**Background**

A builder of heavy automated guided vehicles (AGVs) supplies car and machine plants. Its next vehicle stands on two identical drive units under a flat chassis. We are asked for that unit: a differential steering drive unit, with two separately driven wheels that steer by their difference in speed.

**Goals**

- Each unit carries 3,000 kg and moves that share of the vehicle at 1.1 m/s, up ramps of 3 %.
- It turns on the spot on dry concrete at full load.
- It steers at least 135° each way from straight ahead.
- The controller knows the steering angle from switch-on. Steering limits work even if that signal fails.
- Both wheels keep their load, within a tenth of each other's mean, where the floor under them differs by 30 mm.
- With the power off, the unit holds the vehicle on the ramp, as EN ISO 3691-4 expects.
- Wheels are changed with the unit in place, through a hatch in the vehicle's side, and with the gears closed.

**Constraints**

- The vehicle gives a face 416 mm above the floor, with eight M12 screws and two 12 mm dowels on a 242 mm circle. All leads go up through a 100 mm opening in its middle.
- The unit turns freely in a round bay 920 mm across and clears the floor by 60 mm.
- Supply is 48 V DC for motors of 4 kW in all, and 24 V for signals and brakes. The motor controllers sit in the vehicle.
- Mass: 280 kg or less.
- Dusty, sometimes wet factory floors, two shifts a day; IP54.
- 150 units a year, at a manufacturing cost of about €9,000 each.
- We have turning, milling, grinding, gear cutting, sheet metal work, welding and assembly in house, and regular suppliers for castings, forgings, plastics, rubber, heat treatment and coating.

---

**What the floor and the load ask of two wheels**

I start with 3,000 kg plus 310 kg for the unit, some 30 kg more than it weighs: 3,310 kg or 32.5 kN. Rolling takes about 2 % of that and the ramp 3 %, so 1.6 kN at the floor, or 142 N·m on each 350 mm wheel. Turning on the spot is harder. With friction of 0.6 a tread 145 mm wide scrubs with 0.6 × 16.2 kN × 145/4 = 353 N·m a wheel. Two wheels and their rolling drag ask for about 905 N·m around the vertical axis. With the wheels' middles 613 mm apart, that is 258 N·m on each.

A 2 kW, 48 V servo motor gives 6.4 N·m at 3,000 rpm, 16 N·m at its peak. 1.1 m/s is 60 rpm at the wheel, so the ratio may not pass 50, and scrubbing wants it near that. I take 44:1. At 90 % efficiency this gives 253 N·m rated, 634 N·m peak and 68 rpm, or 1.25 m/s.

If the frame were rigid, a 30 mm step would lift one wheel and leave all 3,310 kg on the other. The tread I have in mind, cast polyurethane of 93 Shore A, is good for 2,000 kg. So the frame must rock.

**Two motors in a 920 mm circle**

The obvious layout puts motor, planetary reducer and wheel on one line. Motor and reducer are 236 and 170 mm long. Two of each and two wheels make 1,102 mm, which the bay doesn't allow. I lay each motor parallel to the axle instead, one in front and one behind, each reaching across the unit. The left drive is the right one turned half round, so both use the same pieces.

The motor's axis must lie 261 mm from the axle: the reducer then passes the screw heads of the rocking pivot by 8.5 mm. A single gear pair of 2.2:1 over that distance would need a 359 mm gear, larger than the wheel. An idler solves it: 25, 47 and 55 teeth of module 3, meshing over 32 mm, in case-hardened 16MnCr5. The other 20:1 comes from a bought two-stage reducer. With all 44:1 in the reducer and equal gears after it, the reducer would see 16 × 44 = 704 N·m in starts; it bears 1.8 × 260 = 468. Now it sees 16 × 20 = 320.

At peak the teeth push with 634/0.0825 = 7.7 kN, or 8.2 kN along the pressure line. An overhung pinion would load the reducer's front bearing with 8.2 × 82.5/29 = 23 kN, too much for a 40 mm ball bearing. So the pinion's end plate is also a journal, which runs in a 6206 in the case's outer wall.

The gear case is ductile iron, sand-cast round one core, with 14 mm side walls. Its mouth stops 60 mm short of the axle, and the solid roof beyond ties both walls where the wheel's moment enters. The lid carries none of it. The oil level, 30 mm below the axle, wets all three gears.

The wheel shaft runs in two 30212 taper roller bearings, back to back, in a hub that reaches into a dished wheel. The tread's middle is then only about 15 mm outside the outer bearing's load centre, and that bearing carries about 20 kN with the tread flat on the floor. No floor load passes through the reducer. Ten M12 screws hold the wheel to the shaft's flange, so it comes off with the gears closed.

**Rocking under a fixed face**

The rock axis runs along the direction of travel, 200 mm above the floor. It could sit higher, just under the swivel, but the drive force at the floor would then load the pivots more, and on an even slope each millimetre of height moves the load sideways. At 200 mm and 3.5° the shift is 12 mm, or 4 % of a wheel's load: at most 1,720 kg on an even slope. On a step both treads also lean onto one edge, up to 68 mm off their middles. On a 30 mm step, where the shift from height is 10 mm, that can move the load by (68 − 10)/306 = 19 % the other way, to 1,970 kg. The stops at ±3.5° allow 613 × sin 3.5° = 37 mm between the wheels.

One 42CrMo4 shaft carries the rocker in two more 30212s, so one bearing size serves all six places. With peak drive force the more heavily loaded pivot carries about 20 kN. At the cheek's outer face, 46 mm away, the 72 mm shaft sees 25 MPa.

For the frame I compare an iron casting with bolted plate. A casting needs a large pattern and a large machine set-up for 150 a year, so the cost aim decides for milled plate: two 30 mm side plates, two 64 mm cross beams and two top bars. In C45 they would weigh 49 kg, too much for the mass limit. In high-strength aluminium, 7075-T651, anodised against the wet, they weigh 17.5 kg. The bars matter: each wheel stands outside the joints of its side plate and, on a level floor, bends them with 15 kN × 0.166 m = 2.5 kN·m, half at each end. Without bars, each beam's two end screws, 50 mm apart, would have to resist 25 kN each sideways. With a bar 165 mm above them the pair shares 7.5 kN.

Aluminium asks for care at the screws. The frame's M12 screws are tightened to 28 kN instead of 40, so that no head presses on the plate with more than about 310 MPa; it yields above 400. The threads, 18 mm deep for M12 and 13 mm for M8, would tear at about four times the screws' pull. With a tread on its edge, a joint of plate and beam carries up to 17 kN: friction holds 8.4 kN and the 12 mm dowel the rest, at 76 MPa. Under the saddle, where a beam is only 33 mm high, 20 kN on the pivot bend it with 35 MPa. Aluminium also gives three times as much as steel. Between case screws and beam each plate end twists by 1.25 kN·m × 42 mm / (26 GPa × 2.2 × 10⁶ mm⁴) = 0.9 mrad, or 0.13 mm across the tread, which the polyurethane takes up.

**Turning without losing the angle or the leads**

Height is short under the face, so one crossed roller bearing of 150 × 210 × 25 mm carries everything. At peak drive force, 7.2 kN acts 384 mm below it, a moment of 2.8 kN·m. The static load is 7.2 + 2 × 2.8/0.178 + 0.44 × 30 = 52 kN against 128.

The leads need the middle, so the swivel hub has a 94 mm bore and the angle encoder can't sit on the axis. I cut 144 teeth of module 2 on the ring that bolts to the vehicle. They drive only a 28-tooth nylon pinion on an absolute multi-turn encoder. Two inductive switches see a block on the rim from 160° on, each on its own side, and a third sees a flag at straight ahead. A further lug closes a third notch. Solid lugs end the travel at ±170°. Wheels at peak push there with 2.2 kN·m, or 19 kN on one hardened 12 mm dowel: 170 MPa in shear.

Each motor's three leads share a 24 mm spiral wrap. It passes between side plate and cheek, through a clip under the hub that takes the pull off the glands, and up the bore.

**Building and looking after it**

Each drive is built alone: hub and shaft into the case, idler, lid, side plate. The cross beams join both drives. The rocker is lowered into the saddles, then come the top bars, the ring with its bearing, the reducers, motors and wheels, and last the leads, oil and belly plate. The reducer's screws sit in closed corners and need a ball-end key, so the motor must come off first. Three nipples grease pivots and swivel. The encoder drops out through a slot with the ring in place.

**Check against the brief**

- Load of 3,000 kg: met by calculation on even floors, with 1,720 kg on the worse wheel against the flat tread's 2,000, but open for the crowned tread that the floor difference calls for, until that is rated. On a step about 1,970 kg can stand on a flat tread's edge, which leaves no real margin, as the 2,000 kg are for its full width. The crowned tread must replace it, and is to be tested there.
- Speed and ramp: met, 1.25 m/s and 2.9 kN rated against 1.6 kN.
- Turning on the spot: met for short turns; 905 N·m is just above the rated 890 but far below the 2,220 peak. Motor heat is to be tested.
- Steering: met, 160° to the switches. Life of the twisting leads is to be tested.
- Angle and limits: the angle is met, as the encoder is absolute. The switches work without it, but that the unit halts between them and the stop isn't shown.
- Floor difference: the travel is met, 37 mm. The loads stay within 4 % on an even slope, but on a step, where the treads lean onto their edges, they can be nearly a fifth off the mean. I count that as missed until a test shows how far the treads give. The treads must get a crown of 700 mm radius: their contact then moves 700 × 30/613 = 34 mm, and the load (34 − 10)/306 = 8 %. A crown narrows the contact: pressed in 2 mm, it bears under half of what the flat tread does. So it needs a harder polyurethane, rated on this crown for 1,655 × 1.08 = 1,790 kg.
- Holding: met, 10 N·m × 44/0.175 = 2.5 kN a wheel from spring brakes, against 1.0 kN for both. The stopping distance is to be tested on the vehicle.
- Wheel change: met; the wheel slides out 134 mm through the hatch.
- Mounting face, lead opening and supply: met, with the face at 416 mm, eight M12 threads and two 12 mm dowel holes on 242 mm, a 94 mm bore under the 100 mm opening, and two 2 kW motors at 48 V; the motor encoders' 5 V comes from the vehicle's motor controllers.
- Bay: met, 835 mm. Floor clearance: met on a level floor, 72 mm under the belly screws; missed where a 30 mm step lies between the wheels, with about 50 mm left under a gear case. I ask the buyer whether that will do over a step; if not, the wheels must grow, which costs drive force and height under the face.
- IP54: to be tested.
- Two shifts a day: open; the lives of gears, bearings and treads must be worked out for the vehicle's duty.
- Mass: about 277 kg, 274 for the pieces and 3 for oil and leads. That is only 3 kg under the limit, and castings and bought parts can vary by more, so I don't count it as met until a unit is weighed. If it is over, the gear cases must lose iron. With frame, lids and belly plate in steel the pieces would come to 310 kg, although the wheels are dished and output gears and side plates lightened. Aluminium takes 31.5 kg off the frame and 5 off lids and belly plate.
- Cost: not costed; suppliers' prices and our own hours must be summed against the €9,000 before release. Plate frame, bought reducers, one taper bearing and two equal drives serve it; the aluminium, some 25 kg of thick plate a unit, works against it.

Weak spots: the swivel stop has no buffer and relies on the limit switches. From them to the stop is 10°, or 43 ms with the wheels at full speed in opposite directions, so the controller must slow the steering before them, and throughout if the angle signal fails, or the stop needs a buffer. At peak torque each idler bearing carries 7.7 kN, about its static rating. That leaves nothing for shocks: the motors' peak must be capped, or the idler given larger bearings. Only 3 mm separates wheel and case, the price of keeping the wheel close to its bearings.

The model that follows still has flat treads of 93 Shore A and 350 mm wheels. I don't release it until the crowned tread has its rating and the buyer has answered on the clearance, and the other open points above are settled.

design.py (build123d, millimetres) builds the pieces and their assembly, and ends with product, the parts list, where each made piece names the folder of its shop programs. Its other words: bodies: what moves as one, the first standing still; joins: how the copies of a body hold; joints: a tree, each at 0 in the pose drawn; stops: copies that meet at the end of a range; couples: gears, screws, belts and cables; rolls: how it runs on the floor; cables: drawn only; order: each copy with the way it comes from, and how far; show: about six seconds of the product at work; stands: false if it is held, hung or bolted down; mounted: what a wall, door or bench holds; along: threaded on before the wire is fixed; part_of: the larger machine; carries: the load of its use; yearly: how many are made in a year; spec: the ratings, loads, sizes and flows of such a product; drives: what moves each axis; tools: tool points with their payload; tolerances: datums, sizes and fits that matter, by piece. Part 1 of 3:

FILE: design.py
"""AGV differential steering drive unit: two servo-driven wheels in a frame that rocks and swivels under a toothed ring."""

import math
from collections import namedtuple
from functools import cache

from build123d import *


# ---------------------------------------------------------------- standard sizes
PITCH = {3: 0.5, 4: 0.7, 5: 0.8, 6: 1, 8: 1.25, 10: 1.5, 12: 1.75}
TAP_DRILL = {3: 2.5, 4: 3.3, 5: 4.2, 6: 5, 8: 6.8, 10: 8.5, 12: 10.2}
CLEARANCE = {3: 3.4, 4: 4.5, 5: 5.5, 6: 6.6, 8: 9, 10: 11, 12: 13.5}
COUNTERBORE = {4: 8, 5: 10, 6: 11, 8: 14, 10: 18, 12: 20}
CAP_HEAD = {4: (7, 3), 5: (8.5, 4), 6: (10, 5), 8: (13, 6), 10: (16, 8), 12: (18, 10)}  # ISO 4762: head, key
SUNK_KEY = {3: 2, 4: 2.5, 6: 4, 8: 5}  # ISO 10642
SUNK_HEAD = 2.24  # ISO 10642: head over thread
TAP_LEAD = 4  # pitches of drilled hole under a blind thread
EDGE, LEAD_IN = 0.5, 1  # chamfers
REGISTER = 0.1  # play of a spigot, off the shaft
TAPER_FIT, BALL_FIT, CROSS_PLAY = 0.03, 0.01, 0.05  # bearing seats: m6 and N7, k5, and the play of the crossed rollers' rings
IDLER_FIT = 0.025  # N7, with C3 bearings: the idler's outer rings turn under a standing load
PRESS, SLIP = 0.06, 0.03  # interference of a pressed shaft, play of one that slides in
DOWEL_PLAY = 0.1  # a pair of dowels is pressed in one piece and slides in the other
TAPER_D, TAPER_OD, TAPER_T, TAPER_CONE, TAPER_CUP = 60, 110, 23.75, 22, 19  # taper roller bearing 30212
CROSS_D, CROSS_OD, CROSS_B, CROSS_PITCH, CROSS_ROLLER = 150, 210, 25, 178, 9.5  # crossed roller bearing
B6204, B6205, B6206, B6008 = (20, 47, 14), (25, 52, 15), (30, 62, 16), (40, 68, 15)  # ball bearings: bore, outside, width
WHEEL_SEAL, PIVOT_SEAL = (105, 130, 12), (70, 90, 10)  # lip seals DIN 3760; the outer cone passes through the wheel's
CONE_SHIM, COVER_SHIM = (60.2, 75, 1), (90.2, 109.8, 1)  # shim rings DIN 988, picked to set the taper bearings
O_RING, O_GROOVE = (28, 2), (28.8, 2.7)  # ISO 3601: bore and cord; floor and width of its groove
CAP_D, CAP_T, CAP_SHOULDER = 100, 10, 92  # sealing cap over the lock nut
PINION_KEY, GEAR_KEY = (10, 8, 40, 5, 3.3), (14, 9, 36, 5.5, 3.8)  # DIN 6885: width, height, length, depth in shaft, in hub
NUT_THREAD, NUT_PITCH, NUT_D, NUT_H = 45, 1.5, 65, 11  # lock nut KMK 9
WASHER = (13, 24, 2.5)  # ISO 7089 M12
PLUG_D, PLUG_L = 12, 10  # oil plug DIN 906
PLUG_PITCH = 1.5
NIPPLE, NIPPLE_L, NIPPLE_HEAD = 6, 5.5, 6.5  # grease nipples DIN 71412
STRAIGHT_NIPPLE, ANGLED_NIPPLE = (7, 3, 0, 3, 0), (9, 12.5, 90, 8, 4.5)  # flats and height of the hexagon; lean, height and foot of the head

# ---------------------------------------------------------------- wheels
WHEEL_D, WHEEL_W, WHEEL_X, TREAD_EDGE = 350, 145, 234, 4
AXLE_Z = WHEEL_D / 2
CORE_D, RIM_BORE, RIM_DRAFT = 290, 270, 2
WEB_X, WEB_T, WEB_BOSS, WEB_RELIEF, WEB_FILLET = 335, 25, 164, 4, 8
WHEEL_SPIGOT, WHEEL_CIRCLE = 90, 124

# ---------------------------------------------------------------- gear case and its train
CASE_X, CASE_W, CASE_H, CASE_LONG, CASE_SHORT = 156, 75, 204, 338, 112
CASE_WALL, CASE_FLOOR, CASE_FILLET, BRIDGE_END, OIL_LEVEL = 14, 12, 6, -60, -30
LID_T, LID_EDGE, LID_PITCH, LID_FIRST, LID_END_GAP = 10, 7, 70, -284, 27
LID_DODGE = 12  # one screw of the inner row stands aside of the rock stop
MODULE, PINION_TEETH, IDLER_TEETH, GEAR_TEETH, BACKLASH = 3, 25, 47, 55, 0.15
IDLER_Y = -MODULE * (GEAR_TEETH + IDLER_TEETH) / 2
MOTOR_Y = IDLER_Y - MODULE * (IDLER_TEETH + PINION_TEETH) / 2
GEAR_X, GEAR_W, GEAR_L, GEAR_BORE, GEAR_HUB = 174, 32, 41, 50, 76
GEAR_HOLE, GEAR_CIRCLE = 25, 112  # lightening holes
PINION_X, PINION_HUB, PINION_RECESS = 148, 50, (42, 7)
BOSS_X, BOSS_D, BOSS_FLOAT, STUB_SHOULDER = 210, 78, 1, 36  # the pinion's outer bearing
IDLER_RIB = 46
PIN_HEAD, PIN_SUNK, PIN_GROOVE_Z, SLEEVE_D, SLEEVE_SEAT, PIN_SEAT = 32, 1, 7, 31, 2, 6
NUT_OPENING, FLANGE_CIRCLE = 132, 160
HUB_SPIGOT, HUB_FLANGE, HUB_FLANGE_T, HUB_D, HUB_WAIST = 130, 184, 14, 140, 98
HUB_X0, HUB_X1, OUTER_CUP_X = 218, 312, 270
INNER_CUP_X = GEAR_X + GEAR_L + TAPER_T
SHAFT_X, SHAFT_FLANGE, SHAFT_FLANGE_T, SHAFT_SHOULDER, SHAFT_NOSE = 160, 150, 20, 80, 33
SHAFT_RECESS, THREAD_L, RELIEF_W = (64, 22), 12, 3
GEAR_KEY_X, GEAR_LEAD, CONE_SPACER_D = 195.5, 10, 72

# ---------------------------------------------------------------- reducer and motor
SPACER_T, SPACER_SPIGOT, SPACER_SPIGOT_L, SPACER_BORE = 22, 100, 6, 86
REDUCER_X = CASE_X - SPACER_T
REDUCER_SQUARE, REDUCER_CORNER, REDUCER_BODY, REDUCER_CIRCLE = 125, 162, 144, 135
REDUCER_FLANGE, REDUCER_RELIEF, REDUCER_L, STAGE_SQUARE, STAGE_CORNER, STAGE_L = 10, 64, 77, 102, 116, 29
REDUCER_SPIGOT, REDUCER_SPIGOT_L, REDUCER_SHAFT, REDUCER_SHAFT_L, REDUCER_RATIO = 110, 12, 32, 65, 20
PINION_KEY_X = 173
ADAPTER_NECK_L, ADAPTER_SQUARE_L, ADAPTER_PLUG = 28, 36, (19, 26)
ADAPTER_L = ADAPTER_NECK_L + ADAPTER_SQUARE_L
MOTOR_X = REDUCER_X - REDUCER_L - STAGE_L - ADAPTER_L
MOTOR_SQUARE, MOTOR_CORNER, MOTOR_FLANGE, MOTOR_L, MOTOR_CAP_D, MOTOR_CAP_L = 110, 144, 13, 195, 76, 41
MOTOR_FLAT, MOTOR_NOTCH, RIB_PITCH, RIB_GAP, RIB_DEPTH, MOTOR_SHIELD, SEAM = 72, 114, 6, 2.5, 3, 10, 0.8
MOTOR_SPIGOT, MOTOR_SPIGOT_L, MOTOR_CIRCLE, MOTOR_SHAFT, MOTOR_SHAFT_L = 95, 5, 130, 19, 40  # 110 mm servo frame
STATOR_D, STATOR_BORE, STATOR_L, STATOR_Z, AIR_GAP = 96, 60, 90, -124, 0.7
FRONT_BEARING_Z, REAR_BEARING_Z, BRAKE_Z, BRAKE_L, ENCODER_WALL = -18, -154, -190, 32, 4
POWER_GLAND_Z, BRAKE_GLAND_Z, SIGNAL_GLAND_Z, GLAND_PAD = -137, -160, -211, 3
POWER_D, BRAKE_D, SIGNAL_D, LEAD_D = 14, 6, 7, 5
BUNDLE_D = 24  # the spiral wrap is wide enough for its leads side by side
POWER_PLUG, SIGNAL_PLUG = (32, 60, 22), (32, 44, 15)
MOTOR_TORQUE, MOTOR_PEAK, MOTOR_RPM, EFFICIENCY = 6.4, 16, 3000, 0.9
RATIO = REDUCER_RATIO * GEAR_TEETH / PINION_TEETH

# ---------------------------------------------------------------- frame
PLATE_T, PLATE_Y, FRAME_Z0, FRAME_Z1 = 30, 116, 80, 322
PLATE_RECESS = 18  # lightens the plate behind the lock nut
PLATE_X = CASE_X - PLATE_T
PLATE_MIDDLE = CASE_X - PLATE_T / 2
BAR_H, BAR_T, BAR_REBATE, BAR_SCREW_GAP = 35, 30, 10, 17
BEAM_T, BEAM_GAP, BEAM_GRIP = 64, 0.5, 27
BEAM_SCREW_Z, BEAM_DOWEL_Z = (115, 165), 140
EYE_X, EYE_Y = 130, 160
BELLY_T, BELLY_Y, BELLY_CORNER, BELLY_SCREW_Y = 3, 170, 10, 148
PIVOT_Z, ROCK = 200, 3.5
HOUSING_D, HOUSING_T, HOUSING_Y, SADDLE_GAP = 172, 60, 178, 1
FOOT_X, FOOT_T, FOOT_HOLE_X, FOOT_SCREW_Y, FOOT_DOWEL_Y, FOOT_FILLET = 110, 20, 100, (168, 147), 128, 6
COVER_T, COVER_CIRCLE, COVER_RECESS = 6, 156, 96
STOP_SIZE, STOP_Y, STOP_Z, STOP_L = 12, 84, 300, 65
COVER_GREASE_DROP = 38  # the nipple stands in front of the lowest rollers and points up

# ---------------------------------------------------------------- rocker
ROCK_MIDDLE, ROCK_SEAT, CONE_Y = 80, 72, 146
CHEEK_Y, CHEEK_T, CHEEK_R, CHEEK_EAR, CHEEK_EAR_H, CHEEK_SCREW_X = 70, 32, 54, 95, 26, 48
CHEEK_PLAY, CHEEK_SET_L = 0.2, 16
DECK_Z, DECK_T, DECK_D, NECK_D, CABLE_BORE = 310, 20, 232, 164, 94
DECK_TOP = DECK_Z + DECK_T
DECK_Y = CHEEK_Y + CHEEK_T
CLIP_X, CLIP_Y, CLIP_W, CLIP_WALL, CLIP_TAB, CLIP_REACH = 58, 16, 12, 2, 1.6, 21  # P-clip DIN 3016
BRACKET_T, BRACKET_W, BRACKET_END, BRACKET_CORNER, BRACKET_SCREW = 6, 58, 208, 12, (17, 91)
SWITCH_D, SWITCH_L, SWITCH_R, SWITCH_GAP, SWITCH_NUT = 12, 70, 163, 3, (15, 2.5)
SWITCH_BAND, SWITCH_ARM = (115, 138), 24  # the bracket's radii from and to, and the width of its arms
ZERO_L, ZERO_Z, TAB_R, TAB_BEND = 30, 372, 164, 8  # the zero switch lies level in an upright tab
ENCODER_D, ENCODER_L, ENCODER_PILOT, ENCODER_CIRCLE, ENCODER_SHAFT, ENCODER_SHAFT_L, ENCODER_FLAT = 38, 38, 20, 30, 6, 24, 0.5
ENCODER_GLAND_Z, ENCODER_GLAND_ANGLE = -30, -125

# ---------------------------------------------------------------- swivel
RING_MODULE, RING_TEETH, BLUE_TEETH, RING_BACKLASH = 2, 144, 28, 0.15
BLUE_Y = -RING_MODULE * (RING_TEETH + BLUE_TEETH) / 2
BLUE_Z, BLUE_HUB, BLUE_HUB_L, BLUE_W = 337, 25, 8, 12
RING_Z, TEETH_TOP, RING_TOP, RING_FACE, RING_CIRCLE = 340, 407, 416, 266, 242
RING_RECESS, RING_RECESS_DEPTH, RING_BORE, RING_STEP = 194, 5, 190, (274, 2)
CROSS_Z, CROSS_PINCH, RING_SKIRT = 371, 0.3, 252
GREASE_R, GREASE_WELL = 130, 25  # the swivel's nipple is sunk between the teeth, above the encoder's pinion
RETAINER_PLAY, RETAINER_T, RETAINER_CIRCLE, RETAINER_START, RETAINER_DOWEL = 0.3, 14, 232, 28, (12, 30, 13)  # dowel: size, length, pressed length
RETAINER_D = RING_SKIRT - RETAINER_PLAY
CLAMP_D, CLAMP_TOP, CLAMP_STEP, CLAMP_CIRCLE = 188, 408, 2, 116
DISC_D, DISC_T, DISC_CIRCLE, DISC_START = 150, 5, 135, 23
BLOCK_W, BLOCK_T, BLOCK_Z, BLOCK_R0, BLOCK_R1, BLOCK_CORNER, BLOCK_ANGLE = 35, 12, 393, 114, 168, 5, -96
BLOCK_SCREW_R, BLOCK_SCREW_GAP, NOTCH_PLAY = 123, 17, 0.2
FLAG_R0, FLAG_R1, FLAG_W, FLAG_ANGLE, RIM_LUG_W, RIM_LUG_ANGLE = 129, 154, 44, 56.5, 30, 148  # flag and lug lie flush with the ring's face
FLAG_Z = RING_TOP - BLOCK_T
LEG_T, LEG_W, LEG_Z, FLAG_SCREW_GAP = 6, 16, 362, 12  # the flag's leg hangs outside the teeth
LUG_ANGLE, LUG_H, LUG_ROOT = 10, 19, 11  # swivel stop: a solid lug on the hub meets one under the retainer
SWIVEL = 27.5
SWIVEL_RANGE = 180 - LUG_ANGLE
SWITCH_LEAD = 4  # at a stop, the rim block's middle is so many degrees past its switch
SWITCH_ANGLES = [(BLOCK_ANGLE + side * (SWIVEL_RANGE - SWITCH_LEAD)) % 360 for side in (1, -1)]

UP = (Align.CENTER, Align.CENTER, Align.MIN)
DOWN = (Align.CENTER, Align.CENTER, Align.MAX)


# ---------------------------------------------------------------- holes
# kind: "tap" (blind), "tap through", "clear", "counterbore" (head: its depth), "countersink", "ream", "ream blind", "through", "plain" (blind)
Holes = namedtuple("Holes", "kind size way points depth head pitch", defaults=(0, None))


def polar(circle, count, z, start=0, centre=(0, 0)):
    turns = [math.radians(start + 360 * k / count) for k in range(count)]
    return [(centre[0] + circle / 2 * math.cos(a), centre[1] + circle / 2 * math.sin(a), z) for a in turns]


def mouths(holes):
    """The mouth of each hole, with Z out of the work."""
    return [Plane(point, z_dir=holes.way).location for point in holes.points]


def core_hole(holes):
    """Diameter and depth of the drilled hole under a thread."""
    pitch = holes.pitch or PITCH[holes.size]
    return holes.size - pitch if holes.pitch else TAP_DRILL[holes.size], holes.depth + TAP_LEAD * pitch


def drill(*patterns):
    for holes in patterns:
        with Locations(*mouths(holes)):
            d = CLEARANCE[holes.size] if holes.kind in ("clear", "counterbore", "countersink") else holes.size
            Cylinder(d / 2, holes.depth, align=DOWN, mode=Mode.SUBTRACT)
            if holes.kind == "tap":
                Cylinder(core_hole(holes)[0] / 2, core_hole(holes)[1], align=DOWN, mode=Mode.SUBTRACT)
            if holes.kind == "counterbore":
                Cylinder(COUNTERBORE[holes.size] / 2, holes.head, align=DOWN, mode=Mode.SUBTRACT)
            if holes.kind == "countersink":
                head = SUNK_HEAD * holes.size
                Cone(d / 2, head / 2, (head - d) / 2, align=DOWN, mode=Mode.SUBTRACT)


def threads(*patterns):
    return [{"male": False, "d": h.size, "pitch": h.pitch or PITCH[h.size], "from": list(p), "to": list(Vector(p) - Vector(h.way) * h.depth)} for h in patterns for p in h.points]


X, Y, Z = (1, 0, 0), (0, 1, 0), (0, 0, 1)
NX, NY, NZ = (-1, 0, 0), (0, -1, 0), (0, 0, -1)


# ---------------------------------------------------------------- sketches
def chamfered(corners):
    """A half section, (radius, z) from corners (diameter, z) or (diameter, z, chamfer)."""
    plain, points = [Vector(c[0] / 2, c[1]) for c in corners], []
    for k, corner in enumerate(corners):
        if len(corner) == 3:
            points += [plain[k] + (other - plain[k]).normalized() * corner[2] for other in (plain[k - 1], plain[(k + 1) % len(plain)])]
        else:
            points.append(plain[k])
    return [(p.X, p.Y) for p in points]


def section(corners):
    with BuildSketch(Plane.XZ) as half:
        with BuildLine():
            Polyline(*chamfered(corners), close=True)
        make_face()
    return half.sketch


def tube(bore, d, z0, z1):
    return [(bore, z0), (d, z0), (d, z1), (bore, z1)]


def tip_d(module, teeth):
    return module * (teeth + 2)


def tooth_gaps(module, teeth, backlash, z):
    """The gaps between involute spur teeth of 20 degrees, with a tooth on +X."""
    pressure = math.radians(20)
    pitch_r = module * teeth / 2
    base, past_tip, root = pitch_r * math.cos(pressure), pitch_r + 1.1 * module, pitch_r - 1.25 * module
    start = max(base, root)

    def flank(r, side):
        roll = math.acos(min(base / r, 1))
        half = (math.pi * module / 2 + backlash) / (2 * pitch_r) - math.tan(pressure) + pressure + math.tan(roll) - roll
        return r * math.cos(half), side * r * math.sin(half)

    with BuildSketch() as gap:
        with BuildLine():
            for side in (-1, 1):
                ThreePointArc(*(flank(r, side) for r in (start, (start + past_tip) / 2, past_tip)))
                if root < base:
                    Line(flank(root, side), flank(base, side))
            Line(flank(root, -1), flank(root, 1))
            Line(flank(past_tip, -1), flank(past_tip, 1))
        make_face()
    with BuildSketch(Plane.XY.offset(z)) as gaps:
        with PolarLocations(0, teeth, 180 / teeth):
            add(gap.sketch)
    return gaps.sketch


def square_flange(side, corner_d, z=0):
    with BuildSketch(Plane.XY.offset(z)) as flange:
        Rectangle(side, side)
        Circle(corner_d / 2, mode=Mode.INTERSECT)
    return flange.sketch


def hexagon(across_flats, z=0):
    with BuildSketch(Plane.XY.offset(z)) as face:
        RegularPolygon(across_flats / 2, 6, major_radius=False)
    return face.sketch


# ---------------------------------------------------------------- wheel
WEB_Z = WEB_X - WHEEL_X
WHEEL_HOLES = Holes("clear", 12, Z, polar(WHEEL_CIRCLE, 10, WEB_Z + WEB_T), WEB_T)
JACKING_HOLES = Holes("tap through", 10, Z, polar(WHEEL_CIRCLE, 2, WEB_Z + WEB_T, 18), WEB_T)


def core_section(stock=0):
    """The dished core; with stock, as it is cast."""
    lean, inner, outer = 2 * math.tan(math.radians(RIM_DRAFT)), WEB_Z + WEB_RELIEF, WEB_Z + WEB_T - WEB_RELIEF
    bore, z0, z1 = WHEEL_SPIGOT - 2 * stock, -stock, WHEEL_W + stock
    lead = () if stock else (LEAD_IN,)
    rim_out, rim_in = RIM_BORE - lean * (WHEEL_W - outer), RIM_BORE - lean * inner
    return [(bore, WEB_Z - stock, *lead), (WEB_BOSS - 2 * stock, WEB_Z - stock), (WEB_BOSS + 2 * WEB_RELIEF, inner), (rim_in, inner, WEB_FILLET), (RIM_BORE + lean * stock, z0),
            (CORE_D + 2 * stock, z0), (CORE_D + 2 * stock, z1), (RIM_BORE + lean * stock, z1), (rim_out, outer, WEB_FILLET),
            (WEB_BOSS + 2 * WEB_RELIEF, outer), (WEB_BOSS - 2 * stock, WEB_Z + WEB_T + stock), (bore, WEB_Z + WEB_T + stock)]


@cache
def make_wheel_core():
    with BuildPart() as core:
        revolve(section(core_section()), Axis.Z)
        drill(WHEEL_HOLES, JACKING_HOLES)
    return core.part


@cache
def make_tread():
    with BuildPart() as tread:
        revolve(section(tube(CORE_D, WHEEL_D, 0, WHEEL_W)), Axis.Z)
        fillet(tread.edges().filter_by(GeomType.CIRCLE).group_by(SortBy.RADIUS)[-1], TREAD_EDGE)
    return tread.part


SEAT_Z, JOURNAL_Z = THREAD_L + RELIEF_W, GEAR_X + GEAR_L + 1 - SHAFT_X
SHOULDER_Z, FLANGE_Z = OUTER_CUP_X + TAPER_T - SHAFT_X, WEB_X - SHAFT_FLANGE_T - SHAFT_X
SHAFT_L = WEB_X + SHAFT_NOSE - SHAFT_X
RELIEF_D, JOURNAL_D, CUP_SEAT = NUT_THREAD - 2.4, TAPER_D + TAPER_FIT, TAPER_OD - TAPER_FIT
WAIST_Z = (INNER_CUP_X - SHAFT_X, SHOULDER_Z - TAPER_CONE - 1)
# diameter, from, to: a lead on which the keys enter, the gear's press seat; the inner cone's seat k5, a waist, the outer cone's seat m6
GEAR_SEATS = [(GEAR_BORE - SLIP, SEAT_Z, SEAT_Z + GEAR_LEAD), (GEAR_BORE + PRESS, SEAT_Z + GEAR_LEAD, JOURNAL_Z)]
CONE_SEATS = [(TAPER_D + BALL_FIT, JOURNAL_Z, WAIST_Z[0]), (TAPER_D - 0.2, *WAIST_Z), (TAPER_D + 2 * BALL_FIT, WAIST_Z[1], SHOULDER_Z)]
SHAFT_HOLES = Holes("tap through", 12, Z, polar(WHEEL_CIRCLE, 10, FLANGE_Z + SHAFT_FLANGE_T), SHAFT_FLANGE_T)


def stepped(seats, lead, stock):
    """Seats in a row, with a lead-in; with stock, the one diameter that they are ground from."""
    seats = [(seats[-1][0] + 2 * stock, seats[0][1], seats[-1][2])] if stock else seats
    first, *rest = [(d, z) for d, *ends in seats for z in ends]
    return [(*first, lead + stock), *rest]


def shaft_section(stock=0):
    """Thread, gear seat, bearing journal, seal land, flange and spigot; with stock, as it is turned before grooving and grinding."""
    land, spigot, face = WHEEL_SEAL[0] + 2 * stock, WHEEL_SPIGOT - REGISTER + 2 * stock, FLANGE_Z + SHAFT_FLANGE_T
    groove = [(NUT_THREAD, SEAT_Z)] if stock else [(NUT_THREAD, THREAD_L), (RELIEF_D, THREAD_L), (RELIEF_D, SEAT_Z)]
    return [(0, 0), (NUT_THREAD, 0, 1.2), *groove, *stepped(GEAR_SEATS, EDGE, stock), *stepped(CONE_SEATS, LEAD_IN, stock),
            (SHAFT_SHOULDER, SHOULDER_Z), (SHAFT_SHOULDER, SHOULDER_Z + 2), (WHEEL_SEAL[0] - 5, SHOULDER_Z + 2), (land, SHOULDER_Z + 8 + 2.4 * stock), (land, FLANGE_Z),
            (SHAFT_FLANGE, FLANGE_Z, EDGE), (SHAFT_FLANGE, face, EDGE), (spigot, face), (spigot, SHAFT_L, LEAD_IN + stock),
            (SHAFT_RECESS[0], SHAFT_L, LEAD_IN), (SHAFT_RECESS[0], SHAFT_L - SHAFT_RECESS[1]), (0, SHAFT_L - SHAFT_RECESS[1])]


def key_seat(side, shaft, key, z):
    """The floor of a keyway on the +X or -X side of a shaft."""
    return Plane((side * (shaft / 2 - key[3]), 0, z), x_dir=Z, z_dir=(side, 0, 0))


@cache
def make_wheel_shaft():
    with BuildPart() as shaft:
        revolve(section(shaft_section()), Axis.Z)
        with BuildSketch(*(key_seat(side, GEAR_BORE, GEAR_KEY, GEAR_KEY_X - SHAFT_X) for side in (1, -1))):
            SlotOverall(GEAR_KEY[2], GEAR_KEY[0])
        extrude(amount=GEAR_KEY[1], mode=Mode.SUBTRACT)
        drill(SHAFT_HOLES)
    return shaft.part


CONE_SHIM_X = GEAR_X + GEAR_L + TAPER_CONE
CONE_SPACER_X = CONE_SHIM_X + CONE_SHIM[2]
CONE_SPACER_L = SHAFT_X + SHOULDER_Z - TAPER_CONE - CONE_SPACER_X
CONE_SPACER_SECTION = [(TAPER_D + 0.3, 0), (CONE_SPACER_D, 0, EDGE), (CONE_SPACER_D, CONE_SPACER_L, EDGE), (TAPER_D + 0.3, CONE_SPACER_L, EDGE)]


@cache
def make_cone_spacer():
    with BuildPart() as spacer:  # the nut clamps gear, cones, shim and spacer solid; the shim alone sets the play
        revolve(section(CONE_SPACER_SECTION), Axis.Z)
    return spacer.part


HUB_FACE, HUB_L = CASE_X + CASE_W - HUB_X0, HUB_X1 - HUB_X0
HUB_HOLES = Holes("clear", 10, Z, polar(FLANGE_CIRCLE, 8, HUB_FACE + HUB_FLANGE_T, 22.5), HUB_FLANGE_T)
HUB_SECTION = [(CUP_SEAT, 0, LEAD_IN), (HUB_SPIGOT - REGISTER, 0, LEAD_IN), (HUB_SPIGOT - REGISTER, HUB_FACE), (HUB_FLANGE, HUB_FACE, EDGE), (HUB_FLANGE, HUB_FACE + HUB_FLANGE_T, EDGE),
               (HUB_D, HUB_FACE + HUB_FLANGE_T), (HUB_D, HUB_L, LEAD_IN), (WHEEL_SEAL[1], HUB_L, LEAD_IN), (WHEEL_SEAL[1], HUB_L - WHEEL_SEAL[2] - EDGE),
               (CUP_SEAT, HUB_L - WHEEL_SEAL[2] - EDGE, LEAD_IN), (CUP_SEAT, OUTER_CUP_X - HUB_X0), (HUB_WAIST, OUTER_CUP_X - HUB_X0), (HUB_WAIST, INNER_CUP_X - HUB_X0), (CUP_SEAT, INNER_CUP_X - HUB_X0)]


@cache
def make_bearing_hub():
    with BuildPart() as hub:
        revolve(section(HUB_SECTION), Axis.Z)
        drill(HUB_HOLES)
    return hub.part


# ---------------------------------------------------------------- gear case: X along it, Y up, Z from its inner face outward, origin on the axle
LID_POINTS = [(LID_FIRST + LID_PITCH * k + LID_DODGE * ((k, z) == (3, LID_EDGE)), z) for k in range(6) for z in (LID_EDGE, CASE_W - LID_EDGE)]
LID_POINTS += [(x, (CASE_W + side * LID_END_GAP) / 2) for x in (LID_EDGE - CASE_LONG, CASE_SHORT - LID_EDGE) for side in (-1, 1)]
CASE_LID_HOLES = Holes("tap", 4, Y, [(x, CASE_H / 2, z) for x, z in LID_POINTS], 12)
CASE_HUB_HOLES = Holes("tap through", 10, Z, polar(FLANGE_CIRCLE, 8, CASE_W, 22.5), CASE_WALL)
CASE_PLATE_HOLES = Holes("tap through", 10, NZ, polar(FLANGE_CIRCLE, 8, 0, 22.5), CASE_WALL)
CASE_DOWEL_HOLES = Holes("ream", 10, NZ, polar(FLANGE_CIRCLE, 2, 0), CASE_WALL)
CASE_REDUCER_HOLES = Holes("tap through", 8, NZ, polar(REDUCER_CIRCLE, 4, 0, 45, (MOTOR_Y, 0)), CASE_WALL)
CASE_FILL_HOLE = Holes("tap through", PLUG_D, NZ, [(IDLER_Y, 78, 0)], CASE_WALL, pitch=PLUG_PITCH)
CASE_DRAIN_HOLE = Holes("tap through", PLUG_D, NY, [(IDLER_Y, -CASE_H / 2, CASE_W / 2)], CASE_FLOOR, pitch=PLUG_PITCH)
CASE_LEVEL_HOLE = Holes("tap through", PLUG_D, X, [(CASE_SHORT, OIL_LEVEL, CASE_W / 2)], CASE_WALL, pitch=PLUG_PITCH)
SLEEVE_Z = CASE_W - CASE_WALL + SLEEVE_SEAT
CASE_PIN_HOLE = Holes("countersink", 8, Z, [(IDLER_Y, 0, CASE_W)], CASE_W - SLEEVE_Z - PIN_SEAT)
BOSS_Z = BOSS_X - CASE_X
BOSS_FLOOR = BOSS_Z + B6206[2] + BOSS_FLOAT


def gear_room(past=1):
    """The cored room of the gears. A bridge ties both walls over the axle and takes the wheel's moment; the gears go in by the mouth beside it."""
    left, right, roof, top, wall = CASE_WALL - CASE_LONG, CASE_SHORT - CASE_WALL, CASE_H / 2 - CASE_FLOOR, CASE_H / 2 + past, CASE_W - CASE_WALL
    with BuildPart() as room:
        with BuildSketch(Plane.XY.offset(CASE_WALL)):
            Polygon((left, -roof), (right, -roof), (right, roof), (BRIDGE_END, roof), (BRIDGE_END, top), (left, top), align=None)
        extrude(amount=wall - CASE_WALL)
        fillet(room.edges() - room.edges().group_by(Axis.Y)[-1], CASE_FILLET)
        with Locations((MOTOR_Y, 0, BOSS_Z)):  # boss of the pinion's outer bearing
            Cone(BOSS_D / 2, BOSS_D / 2 + wall - BOSS_Z, wall - BOSS_Z, align=UP, mode=Mode.SUBTRACT)
    return room.part


@cache
def make_gear_case():
    with BuildPart() as case:
        with Locations((-CASE_LONG, -CASE_H / 2, 0)):
            Box(CASE_LONG + CASE_SHORT, CASE_H, CASE_W, align=Align.MIN)
        add(gear_room(), mode=Mode.SUBTRACT)
        Cylinder(NUT_OPENING / 2, CASE_WALL, align=UP, mode=Mode.SUBTRACT)
        Cylinder(HUB_SPIGOT / 2, CASE_W, align=UP, mode=Mode.SUBTRACT)
        with Locations((MOTOR_Y, 0, 0)):
            Cylinder(SPACER_SPIGOT / 2, CASE_WALL, align=UP, mode=Mode.SUBTRACT)
            Cylinder(B6206[1] / 2, BOSS_FLOOR, align=UP, mode=Mode.SUBTRACT)
        for x, z, d in ((MOTOR_Y, BOSS_Z, B6206[1]), (IDLER_Y, 0, PIN_HEAD)):
            with Locations((x, 0, z)):
                Cone(d / 2 + LEAD_IN, d / 2, LEAD_IN, align=UP, mode=Mode.SUBTRACT)
        with Locations((IDLER_Y, 0, 0)):
            Cylinder(PIN_HEAD / 2, SLEEVE_Z, align=UP, mode=Mode.SUBTRACT)
            Cylinder(B6205[0] / 2, SLEEVE_Z + PIN_SEAT, align=UP, mode=Mode.SUBTRACT)
        drill(CASE_LID_HOLES, CASE_HUB_HOLES, CASE_PLATE_HOLES, CASE_DOWEL_HOLES, CASE_REDUCER_HOLES, CASE_FILL_HOLE, CASE_DRAIN_HOLE, CASE_LEVEL_HOLE, CASE_PIN_HOLE)
    return case.part


# the lid lies flat: X along the case, Y toward the middle of the unit
LID_HOLES = Holes("countersink", 4, Z, [(x, -z, LID_T) for x, z in LID_POINTS], LID_T)
LID_CLIP_HOLES = Holes("tap", 4, Z, [(x, -CASE_W / 2, LID_T) for x in (-302, -206, -110)], 4)  # for the vehicle's cable clips
LID_TAG_HOLES = Holes("plain", 3, Z, [(x, -64, LID_T) for x in (-193, -185)], 4)  # for the rating plate's rivets


@cache
def make_case_lid():
    with BuildPart() as lid:
        with BuildSketch():
            with Locations((-CASE_LONG, -CASE_W)):
                Rectangle(CASE_LONG + CASE_SHORT, CASE_W, align=Align.MIN)
        extrude(amount=LID_T)
        drill(LID_HOLES, LID_CLIP_HOLES, LID_TAG_HOLES)
    return lid.part


GEAR_HOLES = Holes("through", GEAR_HOLE, NZ, polar(GEAR_CIRCLE, 6, 0, 30), GEAR_W)
PINION_TEETH_Z, PINION_L = GEAR_X - 1 - PINION_X, GEAR_X + GEAR_W + 1 - PINION_X
PINION_FLOOR, IDLER_SEAT = PINION_L - PINION_RECESS[1], B6205[1] - IDLER_FIT


# The turned blanks of the gears; stock is left in the bores for grinding.
def gear_section(stock=0):
    bore, tip = GEAR_BORE - 2 * stock, tip_d(MODULE, GEAR_TEETH)
    return [(bore, 0, LEAD_IN), (tip, 0), (tip, GEAR_W), (GEAR_HUB, GEAR_W), (GEAR_HUB, GEAR_L, EDGE), (bore, GEAR_L, LEAD_IN)]


def idler_section(stock=0):
    seat, depth, tip = IDLER_SEAT - 2 * stock, B6205[2], tip_d(MODULE, IDLER_TEETH)
    return [(seat, 0, LEAD_IN), (tip, 0), (tip, GEAR_W), (seat, GEAR_W, LEAD_IN), (seat, GEAR_W - depth), (IDLER_RIB, GEAR_W - depth), (IDLER_RIB, depth), (seat, depth)]


def pinion_section(stock=0):
    bore, recess, tip = REDUCER_SHAFT - 2 * stock, PINION_RECESS[0] - 2 * stock, tip_d(MODULE, PINION_TEETH)
    return [(bore, 0, LEAD_IN), (PINION_HUB, 0, EDGE), (PINION_HUB, PINION_TEETH_Z), (tip, PINION_TEETH_Z), (tip, PINION_L), (recess, PINION_L, EDGE + stock), (recess, PINION_FLOOR), (bore, PINION_FLOOR)]


@cache
def make_output_gear():
    with BuildPart() as gear:
        revolve(section(gear_section()), Axis.Z)
        extrude(tooth_gaps(MODULE, GEAR_TEETH, BACKLASH, 0), GEAR_W, mode=Mode.SUBTRACT)
        Box(GEAR_BORE + 2 * GEAR_KEY[4], GEAR_KEY[0], GEAR_L, align=UP, mode=Mode.SUBTRACT)
        drill(GEAR_HOLES)
    return gear.part


@cache
def make_idler_gear():
    with BuildPart() as gear:
        revolve(section(idler_section()), Axis.Z)
        extrude(tooth_gaps(MODULE, IDLER_TEETH, BACKLASH, 0), GEAR_W, mode=Mode.SUBTRACT)
    return gear.part


@cache
def make_drive_pinion():
    with BuildPart() as pinion:
        revolve(section(pinion_section()), Axis.Z)
        extrude(tooth_gaps(MODULE, PINION_TEETH, BACKLASH, PINION_TEETH_Z), PINION_L - PINION_TEETH_Z, mode=Mode.SUBTRACT)
        Box(REDUCER_SHAFT / 2 + PINION_KEY[4], PINION_KEY[0], PINION_FLOOR, align=(Align.MIN, Align.CENTER, Align.MIN), mode=Mode.SUBTRACT)
    return pinion.part


END_PLATE_X = PINION_X + PINION_FLOOR
STUB_PILOT, STUB_PILOT_L, STUB_JOURNAL, STUB_Z = PINION_RECESS[0] - 2 * BALL_FIT, PINION_RECESS[1] + 1, B6206[0] + BALL_FIT, BOSS_X - END_PLATE_X
STUB_L = STUB_Z + B6206[2]
STUB_HOLE = Holes("counterbore", 12, Z, [(0, 0, STUB_L)], STUB_L, 13)


def end_plate_section(stock=0):
    """Pilot in the pinion, shoulder and journal; stock is left for grinding."""
    pilot, journal = STUB_PILOT + 2 * stock, STUB_JOURNAL + 2 * stock
    return [(0, 0), (pilot, 0, EDGE + stock), (pilot, STUB_PILOT_L), (STUB_SHOULDER, STUB_PILOT_L), (STUB_SHOULDER, STUB_Z), (journal, STUB_Z), (journal, STUB_L, LEAD_IN + stock), (0, STUB_L)]


@cache
def make_end_plate():
    with BuildPart() as plate:  # holds the pinion on the reducer's shaft, and carries it in a bearing of the outer wall
        revolve(section(end_plate_section()), Axis.Z)
        drill(STUB_HOLE)
    return plate.part


# The pin slides in. Its screw clamps both inner rings, spacer and sleeve against the outer wall; eased and tapped, it drives the pin out
IDLER_Z = GEAR_X - CASE_X
PIN_L, PIN_D = SLEEVE_Z + PIN_SEAT - 1, B6205[0] - BALL_FIT
PIN_SECTION = [(0, PIN_SUNK), (PIN_HEAD - SLIP, PIN_SUNK, EDGE), (PIN_HEAD - SLIP, IDLER_Z, EDGE), (PIN_D, IDLER_Z), (PIN_D, PIN_L, LEAD_IN), (0, PIN_L)]
PIN_HOLE = Holes("tap", 8, Z, [(0, 0, PIN_L)], 21)
SLEEVE_BORE, SLEEVE_L, IDLER_SPACER_L = B6205[0] + 0.2, SLEEVE_Z - IDLER_Z - GEAR_W, GEAR_W - 2 * B6205[2]
SLEEVE_SECTION = [(SLEEVE_BORE, 0), (SLEEVE_D, 0, EDGE), (SLEEVE_D, SLEEVE_L, EDGE), (SLEEVE_BORE, SLEEVE_L)]


@cache
def make_idler_pin():
    with BuildPart() as pin:
        revolve(section(PIN_SECTION), Axis.Z)
        revolve(section(tube(O_GROOVE[0], PIN_HEAD, PIN_GROOVE_Z - O_GROOVE[1] / 2, PIN_GROOVE_Z + O_GROOVE[1] / 2)), Axis.Z, mode=Mode.SUBTRACT)
        drill(PIN_HOLE)
    return pin.part


@cache
def make_idler_sleeve():
    with BuildPart() as sleeve:
        revolve(section(SLEEVE_SECTION), Axis.Z)
    return sleeve.part


@cache
def make_idler_spacer():
    with BuildPart() as spacer:  # ground to the width of the idler's rib, so that the clamp does not load the balls
        revolve(section(tube(SLEEVE_BORE, SLEEVE_D, 0, IDLER_SPACER_L)), Axis.Z)
    return spacer.part


SPACER_HOLES = Holes("clear", 8, NZ, polar(REDUCER_CIRCLE, 4, 0, 45), SPACER_T)
SPACER_RECESS = REDUCER_SPIGOT_L + 1


@cache
def make_reducer_spacer():
    with BuildPart() as spacer:
        extrude(square_flange(REDUCER_SQUARE, REDUCER_CORNER), SPACER_T)
        top = SPACER_T + SPACER_SPIGOT_L
        revolve(section([(0, SPACER_T), (SPACER_SPIGOT - REGISTER, SPACER_T), (SPACER_SPIGOT - REGISTER, top, EDGE), (0, top)]), Axis.Z)
        revolve(section([(0, 0), (REDUCER_SPIGOT + 2 * EDGE, 0), (REDUCER_SPIGOT, EDGE), (REDUCER_SPIGOT, SPACER_RECESS), (SPACER_BORE, SPACER_RECESS), (SPACER_BORE, top), (0, top)]), Axis.Z, mode=Mode.SUBTRACT)
        drill(SPACER_HOLES)
    return spacer.part


# ---------------------------------------------------------------- frame
# side plate: as the case, with Z = 0 on its inner face
BAR_Z = FRAME_Z1 - BAR_H / 2
BAR_SCREW_Z = (BAR_Z - BAR_SCREW_GAP / 2, BAR_Z + BAR_SCREW_GAP / 2)
PLATE_HOLES = Holes("counterbore", 10, NZ, polar(FLANGE_CIRCLE, 8, 0, 22.5), PLATE_T, 12)
PLATE_DOWEL_HOLES = Holes("ream blind", 10 + DOWEL_PLAY, Z, polar(FLANGE_CIRCLE, 2, PLATE_T), 20)
PLATE_VENT_HOLES = Holes("clear", 6, Z, PLATE_DOWEL_HOLES.points, PLATE_T)
PLATE_STOP_HOLES = Holes("tap through", STOP_SIZE, NZ, [(side * STOP_Y, STOP_Z - AXLE_Z, 0) for side in (-1, 1)], PLATE_T)
PLATE_LIFT_HOLE = Holes("tap", 8, Y, [(0, FRAME_Z1 - AXLE_Z, PLATE_T / 2)], 16)
PLATE_BORE = [(0, 0), (CAP_D + 2 * LEAD_IN, 0), (CAP_D, LEAD_IN), (CAP_D, CAP_T), (CAP_SHOULDER, CAP_T), (CAP_SHOULDER, PLATE_T - PLATE_RECESS),
              (NUT_OPENING, PLATE_T - PLATE_RECESS), (NUT_OPENING, PLATE_T), (0, PLATE_T)]  # a socket reaches the lock nut once the cap is out


def plate_end_holes(side):
    def at(*heights):
        return [(side * PLATE_Y, z - AXLE_Z, PLATE_T / 2) for z in heights]

    way = (side, 0, 0)
    return Holes("tap", 8, way, at(*BAR_SCREW_Z), 16), Holes("tap", 12, way, at(*BEAM_SCREW_Z), 21), Holes("ream blind", 12, way, at(BEAM_DOWEL_Z), 20)


def plate_outline():
    with BuildSketch() as outline:
        with Locations((-PLATE_Y, FRAME_Z0 - AXLE_Z)):
            Rectangle(2 * PLATE_Y, FRAME_Z1 - FRAME_Z0, align=Align.MIN)
    return outline.sketch


@cache
def make_side_plate():
    with BuildPart() as plate:
        extrude(plate_outline(), PLATE_T)
        revolve(section(PLATE_BORE), Axis.Z, mode=Mode.SUBTRACT)
        drill(PLATE_HOLES, PLATE_DOWEL_HOLES, PLATE_VENT_HOLES, PLATE_STOP_HOLES, PLATE_LIFT_HOLE, *plate_end_holes(1), *plate_end_holes(-1))
    return plate.part


# bar, beam, housing, cover and cheek: X across the unit, Y up, Z toward its front
BAR_HOLES = Holes("counterbore", 8, Z, [(side * PLATE_MIDDLE, z - BAR_Z, BAR_T - BAR_REBATE) for side in (-1, 1) for z in BAR_SCREW_Z], BAR_T - BAR_REBATE, 8.5)
BAR_SHOULDER = PLATE_X - 0.1


@cache
def make_top_bar():
    with BuildPart() as bar:
        Box(2 * CASE_X, BAR_H, BAR_T - BAR_REBATE, align=UP)
        Box(2 * BAR_SHOULDER, BAR_H, BAR_REBATE, align=DOWN)
        drill(BAR_HOLES)
    return bar.part


BEAM_X, BEAM_H = CASE_X - BEAM_GAP, PIVOT_Z - FRAME_Z0
BEAM_HOLES = Holes("counterbore", 12, Z, [(side * PLATE_MIDDLE, z - PIVOT_Z, BEAM_T) for side in (-1, 1) for z in BEAM_SCREW_Z], BEAM_T, BEAM_T - BEAM_GRIP)
BEAM_DOWEL_HOLES = Holes("ream blind", 12, NZ, [(side * PLATE_MIDDLE, BEAM_DOWEL_Z - PIVOT_Z, 0) for side in (-1, 1)], 22)
BEAM_FOOT_HOLES = Holes("tap", 8, Y, [(side * FOOT_HOLE_X, 0, y - PLATE_Y) for side in (-1, 1) for y in FOOT_SCREW_Y], 16)
BEAM_FOOT_DOWEL_HOLES = Holes("ream blind", 8, Y, [(side * FOOT_HOLE_X, 0, FOOT_DOWEL_Y - PLATE_Y) for side in (-1, 1)], 12)
BEAM_EYE_HOLES = Holes("tap", 8, Y, [(side * EYE_X, 0, EYE_Y - PLATE_Y) for side in (-1, 1)], 16)

BELLY_SCREW_X = (-110, 0, 110)
BEAM_BELLY_HOLES = Holes("tap", 5, NY, [(x, -BEAM_H, BELLY_SCREW_Y - PLATE_Y) for x in BELLY_SCREW_X], 11)


def beam_outline():
    with BuildSketch() as outline:
        Rectangle(2 * BEAM_X, BEAM_H, align=(Align.CENTER, Align.MAX))
        Circle(HOUSING_D / 2 + SADDLE_GAP, mode=Mode.SUBTRACT)
        chamfer([v for v in outline.vertices() if abs(v.X) < BEAM_X - 1], FOOT_FILLET - 1)
    return outline.sketch


@cache
def make_cross_beam():
    with BuildPart() as beam:
        extrude(beam_outline(), BEAM_T)
        drill(BEAM_HOLES, BEAM_DOWEL_HOLES, BEAM_FOOT_HOLES, BEAM_FOOT_DOWEL_HOLES, BEAM_EYE_HOLES, BEAM_BELLY_HOLES)
    return beam.part


BELLY_HOLES = Holes("clear", 5, NZ, [(x, side * BELLY_SCREW_Y, 0) for side in (-1, 1) for x in BELLY_SCREW_X], BELLY_T)


@cache
def make_belly_plate():
    with BuildPart() as plate:  # keeps the floor's dirt from rocker and cables
        with BuildSketch():
            RectangleRounded(2 * BEAM_X, 2 * BELLY_Y, BELLY_CORNER)
        extrude(amount=BELLY_T)
        drill(BELLY_HOLES)
    return plate.part


HOUSING_Y0 = HOUSING_Y - HOUSING_T
CUP_Y = CONE_Y + TAPER_T
HOUSING_STEP, CUP_BORE = CONE_Y - 4 - HOUSING_Y0, TAPER_OD + TAPER_FIT  # the cup slides as it is set
HOUSING_BORE = [(0, 0), (PIVOT_SEAL[1] + 2 * LEAD_IN, 0), (PIVOT_SEAL[1], LEAD_IN), (PIVOT_SEAL[1], HOUSING_STEP), (CUP_BORE, HOUSING_STEP), (CUP_BORE, HOUSING_T - LEAD_IN), (CUP_BORE + 2 * LEAD_IN, HOUSING_T), (0, HOUSING_T)]
HOUSING_COVER_HOLES = Holes("tap", 6, Z, polar(COVER_CIRCLE, 8, HOUSING_T, 22.5), 12)
FOOT_HOLES = Holes("counterbore", 8, Y, [(side * FOOT_HOLE_X, FOOT_T, y - HOUSING_Y0) for side in (-1, 1) for y in FOOT_SCREW_Y], FOOT_T, 8.5)
FOOT_DOWEL_HOLES = Holes("ream", 8 + DOWEL_PLAY, Y, [(side * FOOT_HOLE_X, FOOT_T, FOOT_DOWEL_Y - HOUSING_Y0) for side in (-1, 1)], FOOT_T)


def housing_outline():
    with BuildSketch() as outline:
        Circle(HOUSING_D / 2)
        Rectangle(2 * FOOT_X, FOOT_T, align=(Align.CENTER, Align.MIN))
        fillet([v for v in outline.vertices() if abs(v.X) < FOOT_X - 1], FOOT_FILLET)
    return outline.sketch


@cache
def make_pivot_housing():
    with BuildPart() as housing:
        extrude(housing_outline(), HOUSING_T)
        revolve(section(HOUSING_BORE), Axis.Z, mode=Mode.SUBTRACT)
        drill(HOUSING_COVER_HOLES, FOOT_HOLES, FOOT_DOWEL_HOLES)
    return housing.part


COVER_SPIGOT = HOUSING_Y - CUP_Y - COVER_SHIM[2]
COVER_SECTION = [(0, -2), (COVER_RECESS, -2), (COVER_RECESS, -COVER_SPIGOT), (TAPER_OD - 0.1, -COVER_SPIGOT, EDGE), (TAPER_OD - 0.1, 0), (HOUSING_D, 0, EDGE), (HOUSING_D, COVER_T, LEAD_IN), (0, COVER_T)]
COVER_HOLES = Holes("clear", 6, Z, polar(COVER_CIRCLE, 8, COVER_T, 22.5), COVER_T)
COVER_GREASE_HOLE = Holes("tap through", NIPPLE, Z, [(0, -COVER_GREASE_DROP, COVER_T)], COVER_T - COVER_SECTION[0][1])


@cache
def make_pivot_cover():
    with BuildPart() as cover:
        revolve(section(COVER_SECTION), Axis.Z)
        drill(COVER_HOLES, COVER_GREASE_HOLE)
    return cover.part


# ---------------------------------------------------------------- rocker
ROCK_END, COLLAR_Y = CONE_Y + TAPER_CONE + 2, CHEEK_Y - CHEEK_PLAY


def rock_section(stock=0):
    """Seat of the cheek, seal land and bearing seat at each end; stock is left for grinding."""
    seat, land, journal = ROCK_SEAT - SLIP + 2 * stock, PIVOT_SEAL[0] + 2 * stock, JOURNAL_D + 2 * stock
    half = [(ROCK_MIDDLE, COLLAR_Y, EDGE), (seat, COLLAR_Y), (seat, DECK_Y + 2), (land, DECK_Y + 5), (land, CONE_Y, LEAD_IN + stock), (journal, CONE_Y),
            (journal, ROCK_END, LEAD_IN + stock), (0, ROCK_END)]
    return [(c[0], -c[1], *c[2:]) for c in reversed(half)] + half


@cache
def make_rock_shaft():
    with BuildPart() as shaft:
        revolve(section(rock_section()), Axis.Z)
    return shaft.part


CHEEK_H = DECK_Z - PIVOT_Z
DECK_DOWEL_Y = CHEEK_Y + 21
CHEEK_TOP = CHEEK_EAR - CHEEK_EAR_H * math.tan(math.radians(ROCK))  # the ears lean, so that they land flat on the stops
CHEEK_HOLES = Holes("tap", 12, Y, [(side * CHEEK_SCREW_X, CHEEK_H, CHEEK_T / 2) for side in (-1, 1)], 21)
CHEEK_DOWEL_HOLE = Holes("ream blind", 10, Y, [(0, CHEEK_H, DECK_DOWEL_Y - CHEEK_Y)], 15)
# The cheeks slide on the shaft and line up on the hub; then a set screw in each draws the shaft against the loaded side of its seat
CHEEK_SET_HOLE = Holes("tap through", 12, NY, [(0, -CHEEK_R, CHEEK_T / 2)], CHEEK_R - ROCK_SEAT / 2 + 2)


def cheek_outline():
    ear = Vector(CHEEK_EAR, CHEEK_H - CHEEK_EAR_H)
    turn = math.atan2(ear.Y, ear.X) - math.acos(CHEEK_R / ear.length)
    x, y = CHEEK_R * math.cos(turn), CHEEK_R * math.sin(turn)
    with BuildSketch() as outline:
        with BuildLine():
            Polyline((x, y), (ear.X, ear.Y), (CHEEK_TOP, CHEEK_H), (-CHEEK_TOP, CHEEK_H), (-ear.X, ear.Y), (-x, y))
            ThreePointArc((-x, y), (0, -CHEEK_R), (x, y))
        make_face()
    return outline.sketch


@cache
def make_cheek():
    with BuildPart() as cheek:
        extrude(cheek_outline(), CHEEK_T)
        revolve(section([(0, 0), (ROCK_SEAT + 2 * LEAD_IN, 0), (ROCK_SEAT, LEAD_IN), (ROCK_SEAT, CHEEK_T), (0, CHEEK_T)]), Axis.Z, mode=Mode.SUBTRACT)
        drill(CHEEK_HOLES, CHEEK_DOWEL_HOLE, CHEEK_SET_HOLE)
    return cheek.part


NECK_H, POST_H = CROSS_Z - DECK_Z, CROSS_Z + CROSS_B - CROSS_PINCH - DECK_Z
POST_SECTION = [(CABLE_BORE, 0, 3), (DECK_D, 0, EDGE), (DECK_D, DECK_T + LUG_H), (NECK_D, DECK_T + LUG_H), (NECK_D, NECK_H, EDGE), (CROSS_D - CROSS_PLAY, NECK_H), (CROSS_D - CROSS_PLAY, POST_H, LEAD_IN), (CABLE_BORE, POST_H, EDGE)]

POST_CLAMP_HOLES = Holes("tap", 6, Z, polar(CLAMP_CIRCLE, 12, POST_H), 13)
POST_CHEEK_HOLES = Holes("counterbore", 12, Z, [(a * CHEEK_SCREW_X, b * (CHEEK_Y + CHEEK_T / 2), DECK_T) for b in (-1, 1) for a in (-1, 1)], DECK_T, 8)
POST_DOWEL_HOLES = Holes("ream", 10, Z, [(0, side * DECK_DOWEL_Y, DECK_T) for side in (-1, 1)], DECK_T)
POST_BRACKET_HOLES = Holes("tap", 6, Z, [(a * BRACKET_SCREW[0], b * BRACKET_SCREW[1], DECK_T) for b in (-1, 1) for a in (-1, 1)], 12)
POST_CLIP_HOLES = Holes("tap", 5, NZ, [(side * CLIP_X, side * (CLIP_Y + CLIP_REACH), 0) for side in (-1, 1)], 13)


def beside_lug(angle):
    """All round the axis, but for the wedge of a stop lug at that angle."""
    with BuildSketch() as room:
        Circle(RETAINER_D / 2 + 5)
        Polygon((0, 0), *(Vector(RETAINER_D, 0).rotate(Axis.Z, angle + side * LUG_ANGLE / 2) for side in (-1, 1)), align=None, mode=Mode.SUBTRACT)
    return room.sketch


@cache
def make_swivel_hub():
    with BuildPart() as hub:
        revolve(section(POST_SECTION), Axis.Z)
        with BuildSketch(Plane.XY.offset(DECK_T)) as room:
            add(beside_lug(0))
            Circle(NECK_D / 2, mode=Mode.SUBTRACT)
            fillet(room.vertices().filter_by(lambda v: 0 < v.X < NECK_D / 2 and v.Y), LUG_ROOT)
        extrude(amount=LUG_H, mode=Mode.SUBTRACT)
        Box(2 * DECK_D, 2 * DECK_Y, POST_H, align=UP, mode=Mode.INTERSECT)
        drill(POST_CLAMP_HOLES, POST_CHEEK_HOLES, POST_DOWEL_HOLES, POST_BRACKET_HOLES, POST_CLIP_HOLES)
    return hub.part


# both brackets reach along -Y from the swivel axis
BRACKET_HOLES = Holes("countersink", 6, Z, [(side * BRACKET_SCREW[0], -BRACKET_SCREW[1], BRACKET_T) for side in (-1, 1)], BRACKET_T)
ENCODER_HOLES = Holes("countersink", 3, Z, polar(ENCODER_CIRCLE, 3, BRACKET_T, 0, (0, BLUE_Y)), BRACKET_T)
SWITCH_POINTS = [(-SWITCH_R * math.cos(math.radians(a)), -SWITCH_R * math.sin(math.radians(a))) for a in SWITCH_ANGLES]
SWITCH_HOLE = SWITCH_D + 0.5
TAB_ANGLE, TAB_ROOT, TAB_HOLE_Z = FLAG_ANGLE + 180, TAB_R - TAB_BEND, ZERO_Z - DECK_TOP
TAB_WAY, TAB_TOP = Vector(X).rotate(Axis.Z, TAB_ANGLE), TAB_HOLE_Z + SWITCH_ARM / 2
TAB_HOLE = Holes("through", SWITCH_HOLE, tuple(-TAB_WAY), [tuple(TAB_WAY * TAB_R + (0, 0, TAB_HOLE_Z))], BRACKET_T)


def encoder_bracket_outline():
    with BuildSketch() as outline:
        Rectangle(BRACKET_W, BRACKET_END, align=(Align.CENTER, Align.MAX))
        fillet(outline.vertices().group_by(Axis.Y)[0], BRACKET_CORNER)
        Circle(NECK_D / 2 + 1, mode=Mode.SUBTRACT)
        with Locations((0, BLUE_Y)):  # the encoder drops off its pilot and leaves by the slot, with the ring in place
            Circle(ENCODER_PILOT / 2 + 0.1, mode=Mode.SUBTRACT)
            Rectangle(BRACKET_W, ENCODER_SHAFT + 2, align=(Align.MAX, Align.CENTER), mode=Mode.SUBTRACT)
    return outline.sketch


@cache
def make_encoder_bracket():
    with BuildPart() as bracket:
        extrude(encoder_bracket_outline(), BRACKET_T)
        drill(BRACKET_HOLES, ENCODER_HOLES)
    return bracket.part


def switch_bracket_outline(tab_end=TAB_ROOT):
    """A stem, a band under the ring, and an arm for each switch; in the flat, the tab's arm runs on to tab_end."""
    near, far = SWITCH_BAND
    with BuildSketch() as outline:
        Circle(far)
        Polygon((0, 0), *(Vector(2 * far, 0).rotate(Axis.Z, a) for a in (TAB_ANGLE, SWITCH_ANGLES[1] + 180)), align=None, mode=Mode.INTERSECT)
        for angle in SWITCH_ANGLES:
            with Locations(Rot(0, 0, angle + 180) * Pos(SWITCH_R / 2, 0)):
                SlotCenterToCenter(SWITCH_R, SWITCH_ARM)
        with Locations(Rot(0, 0, TAB_ANGLE)):
            Rectangle(tab_end, SWITCH_ARM, align=(Align.MIN, Align.CENTER))
        Circle(near, mode=Mode.SUBTRACT)
        Rectangle(BRACKET_W, near + 10, align=(Align.CENTER, Align.MAX))
        Circle(NECK_D / 2 + 1, mode=Mode.SUBTRACT)
        with Locations(*SWITCH_POINTS):
            Circle(SWITCH_HOLE / 2, mode=Mode.SUBTRACT)
    return outline.sketch


@cache
def make_switch_bracket():
    outside = TAB_BEND + BRACKET_T
    with BuildPart() as bracket:
        extrude(switch_bracket_outline(), BRACKET_T)
        with BuildSketch(Plane(TAB_WAY * TAB_ROOT + (0, 0, outside), x_dir=TAB_WAY, z_dir=TAB_WAY.cross(Vector(Z)))):  # the bend and the tab
            Circle(outside)
            Circle(TAB_BEND, mode=Mode.SUBTRACT)
            Rectangle(outside, outside, align=(Align.MIN, Align.MAX), mode=Mode.INTERSECT)
            with Locations((TAB_BEND, 0)):
                Rectangle(BRACKET_T, TAB_TOP - outside, align=Align.MIN)
        extrude(amount=SWITCH_ARM / 2, both=True)
        drill(BRACKET_HOLES, TAB_HOLE)
    return bracket.part


BLUE_D, BLUE_L = tip_d(RING_MODULE, BLUE_TEETH), BLUE_HUB_L + BLUE_W
BLUE_SECTION = [(ENCODER_SHAFT, 0), (BLUE_HUB, 0), (BLUE_HUB, BLUE_HUB_L), (BLUE_D, BLUE_HUB_L), (BLUE_D, BLUE_L), (ENCODER_SHAFT, BLUE_L)]
BLUE_SET_HOLE = Holes("tap through", 4, NY, [(0, -BLUE_HUB / 2, BLUE_HUB_L / 2)], BLUE_HUB / 2)


@cache
def make_encoder_pinion():
    with BuildPart() as pinion:
        revolve(section(BLUE_SECTION), Axis.Z)
        extrude(tooth_gaps(RING_MODULE, BLUE_TEETH, RING_BACKLASH, BLUE_HUB_L), BLUE_W, mode=Mode.SUBTRACT)
        drill(BLUE_SET_HOLE)
    return pinion.part
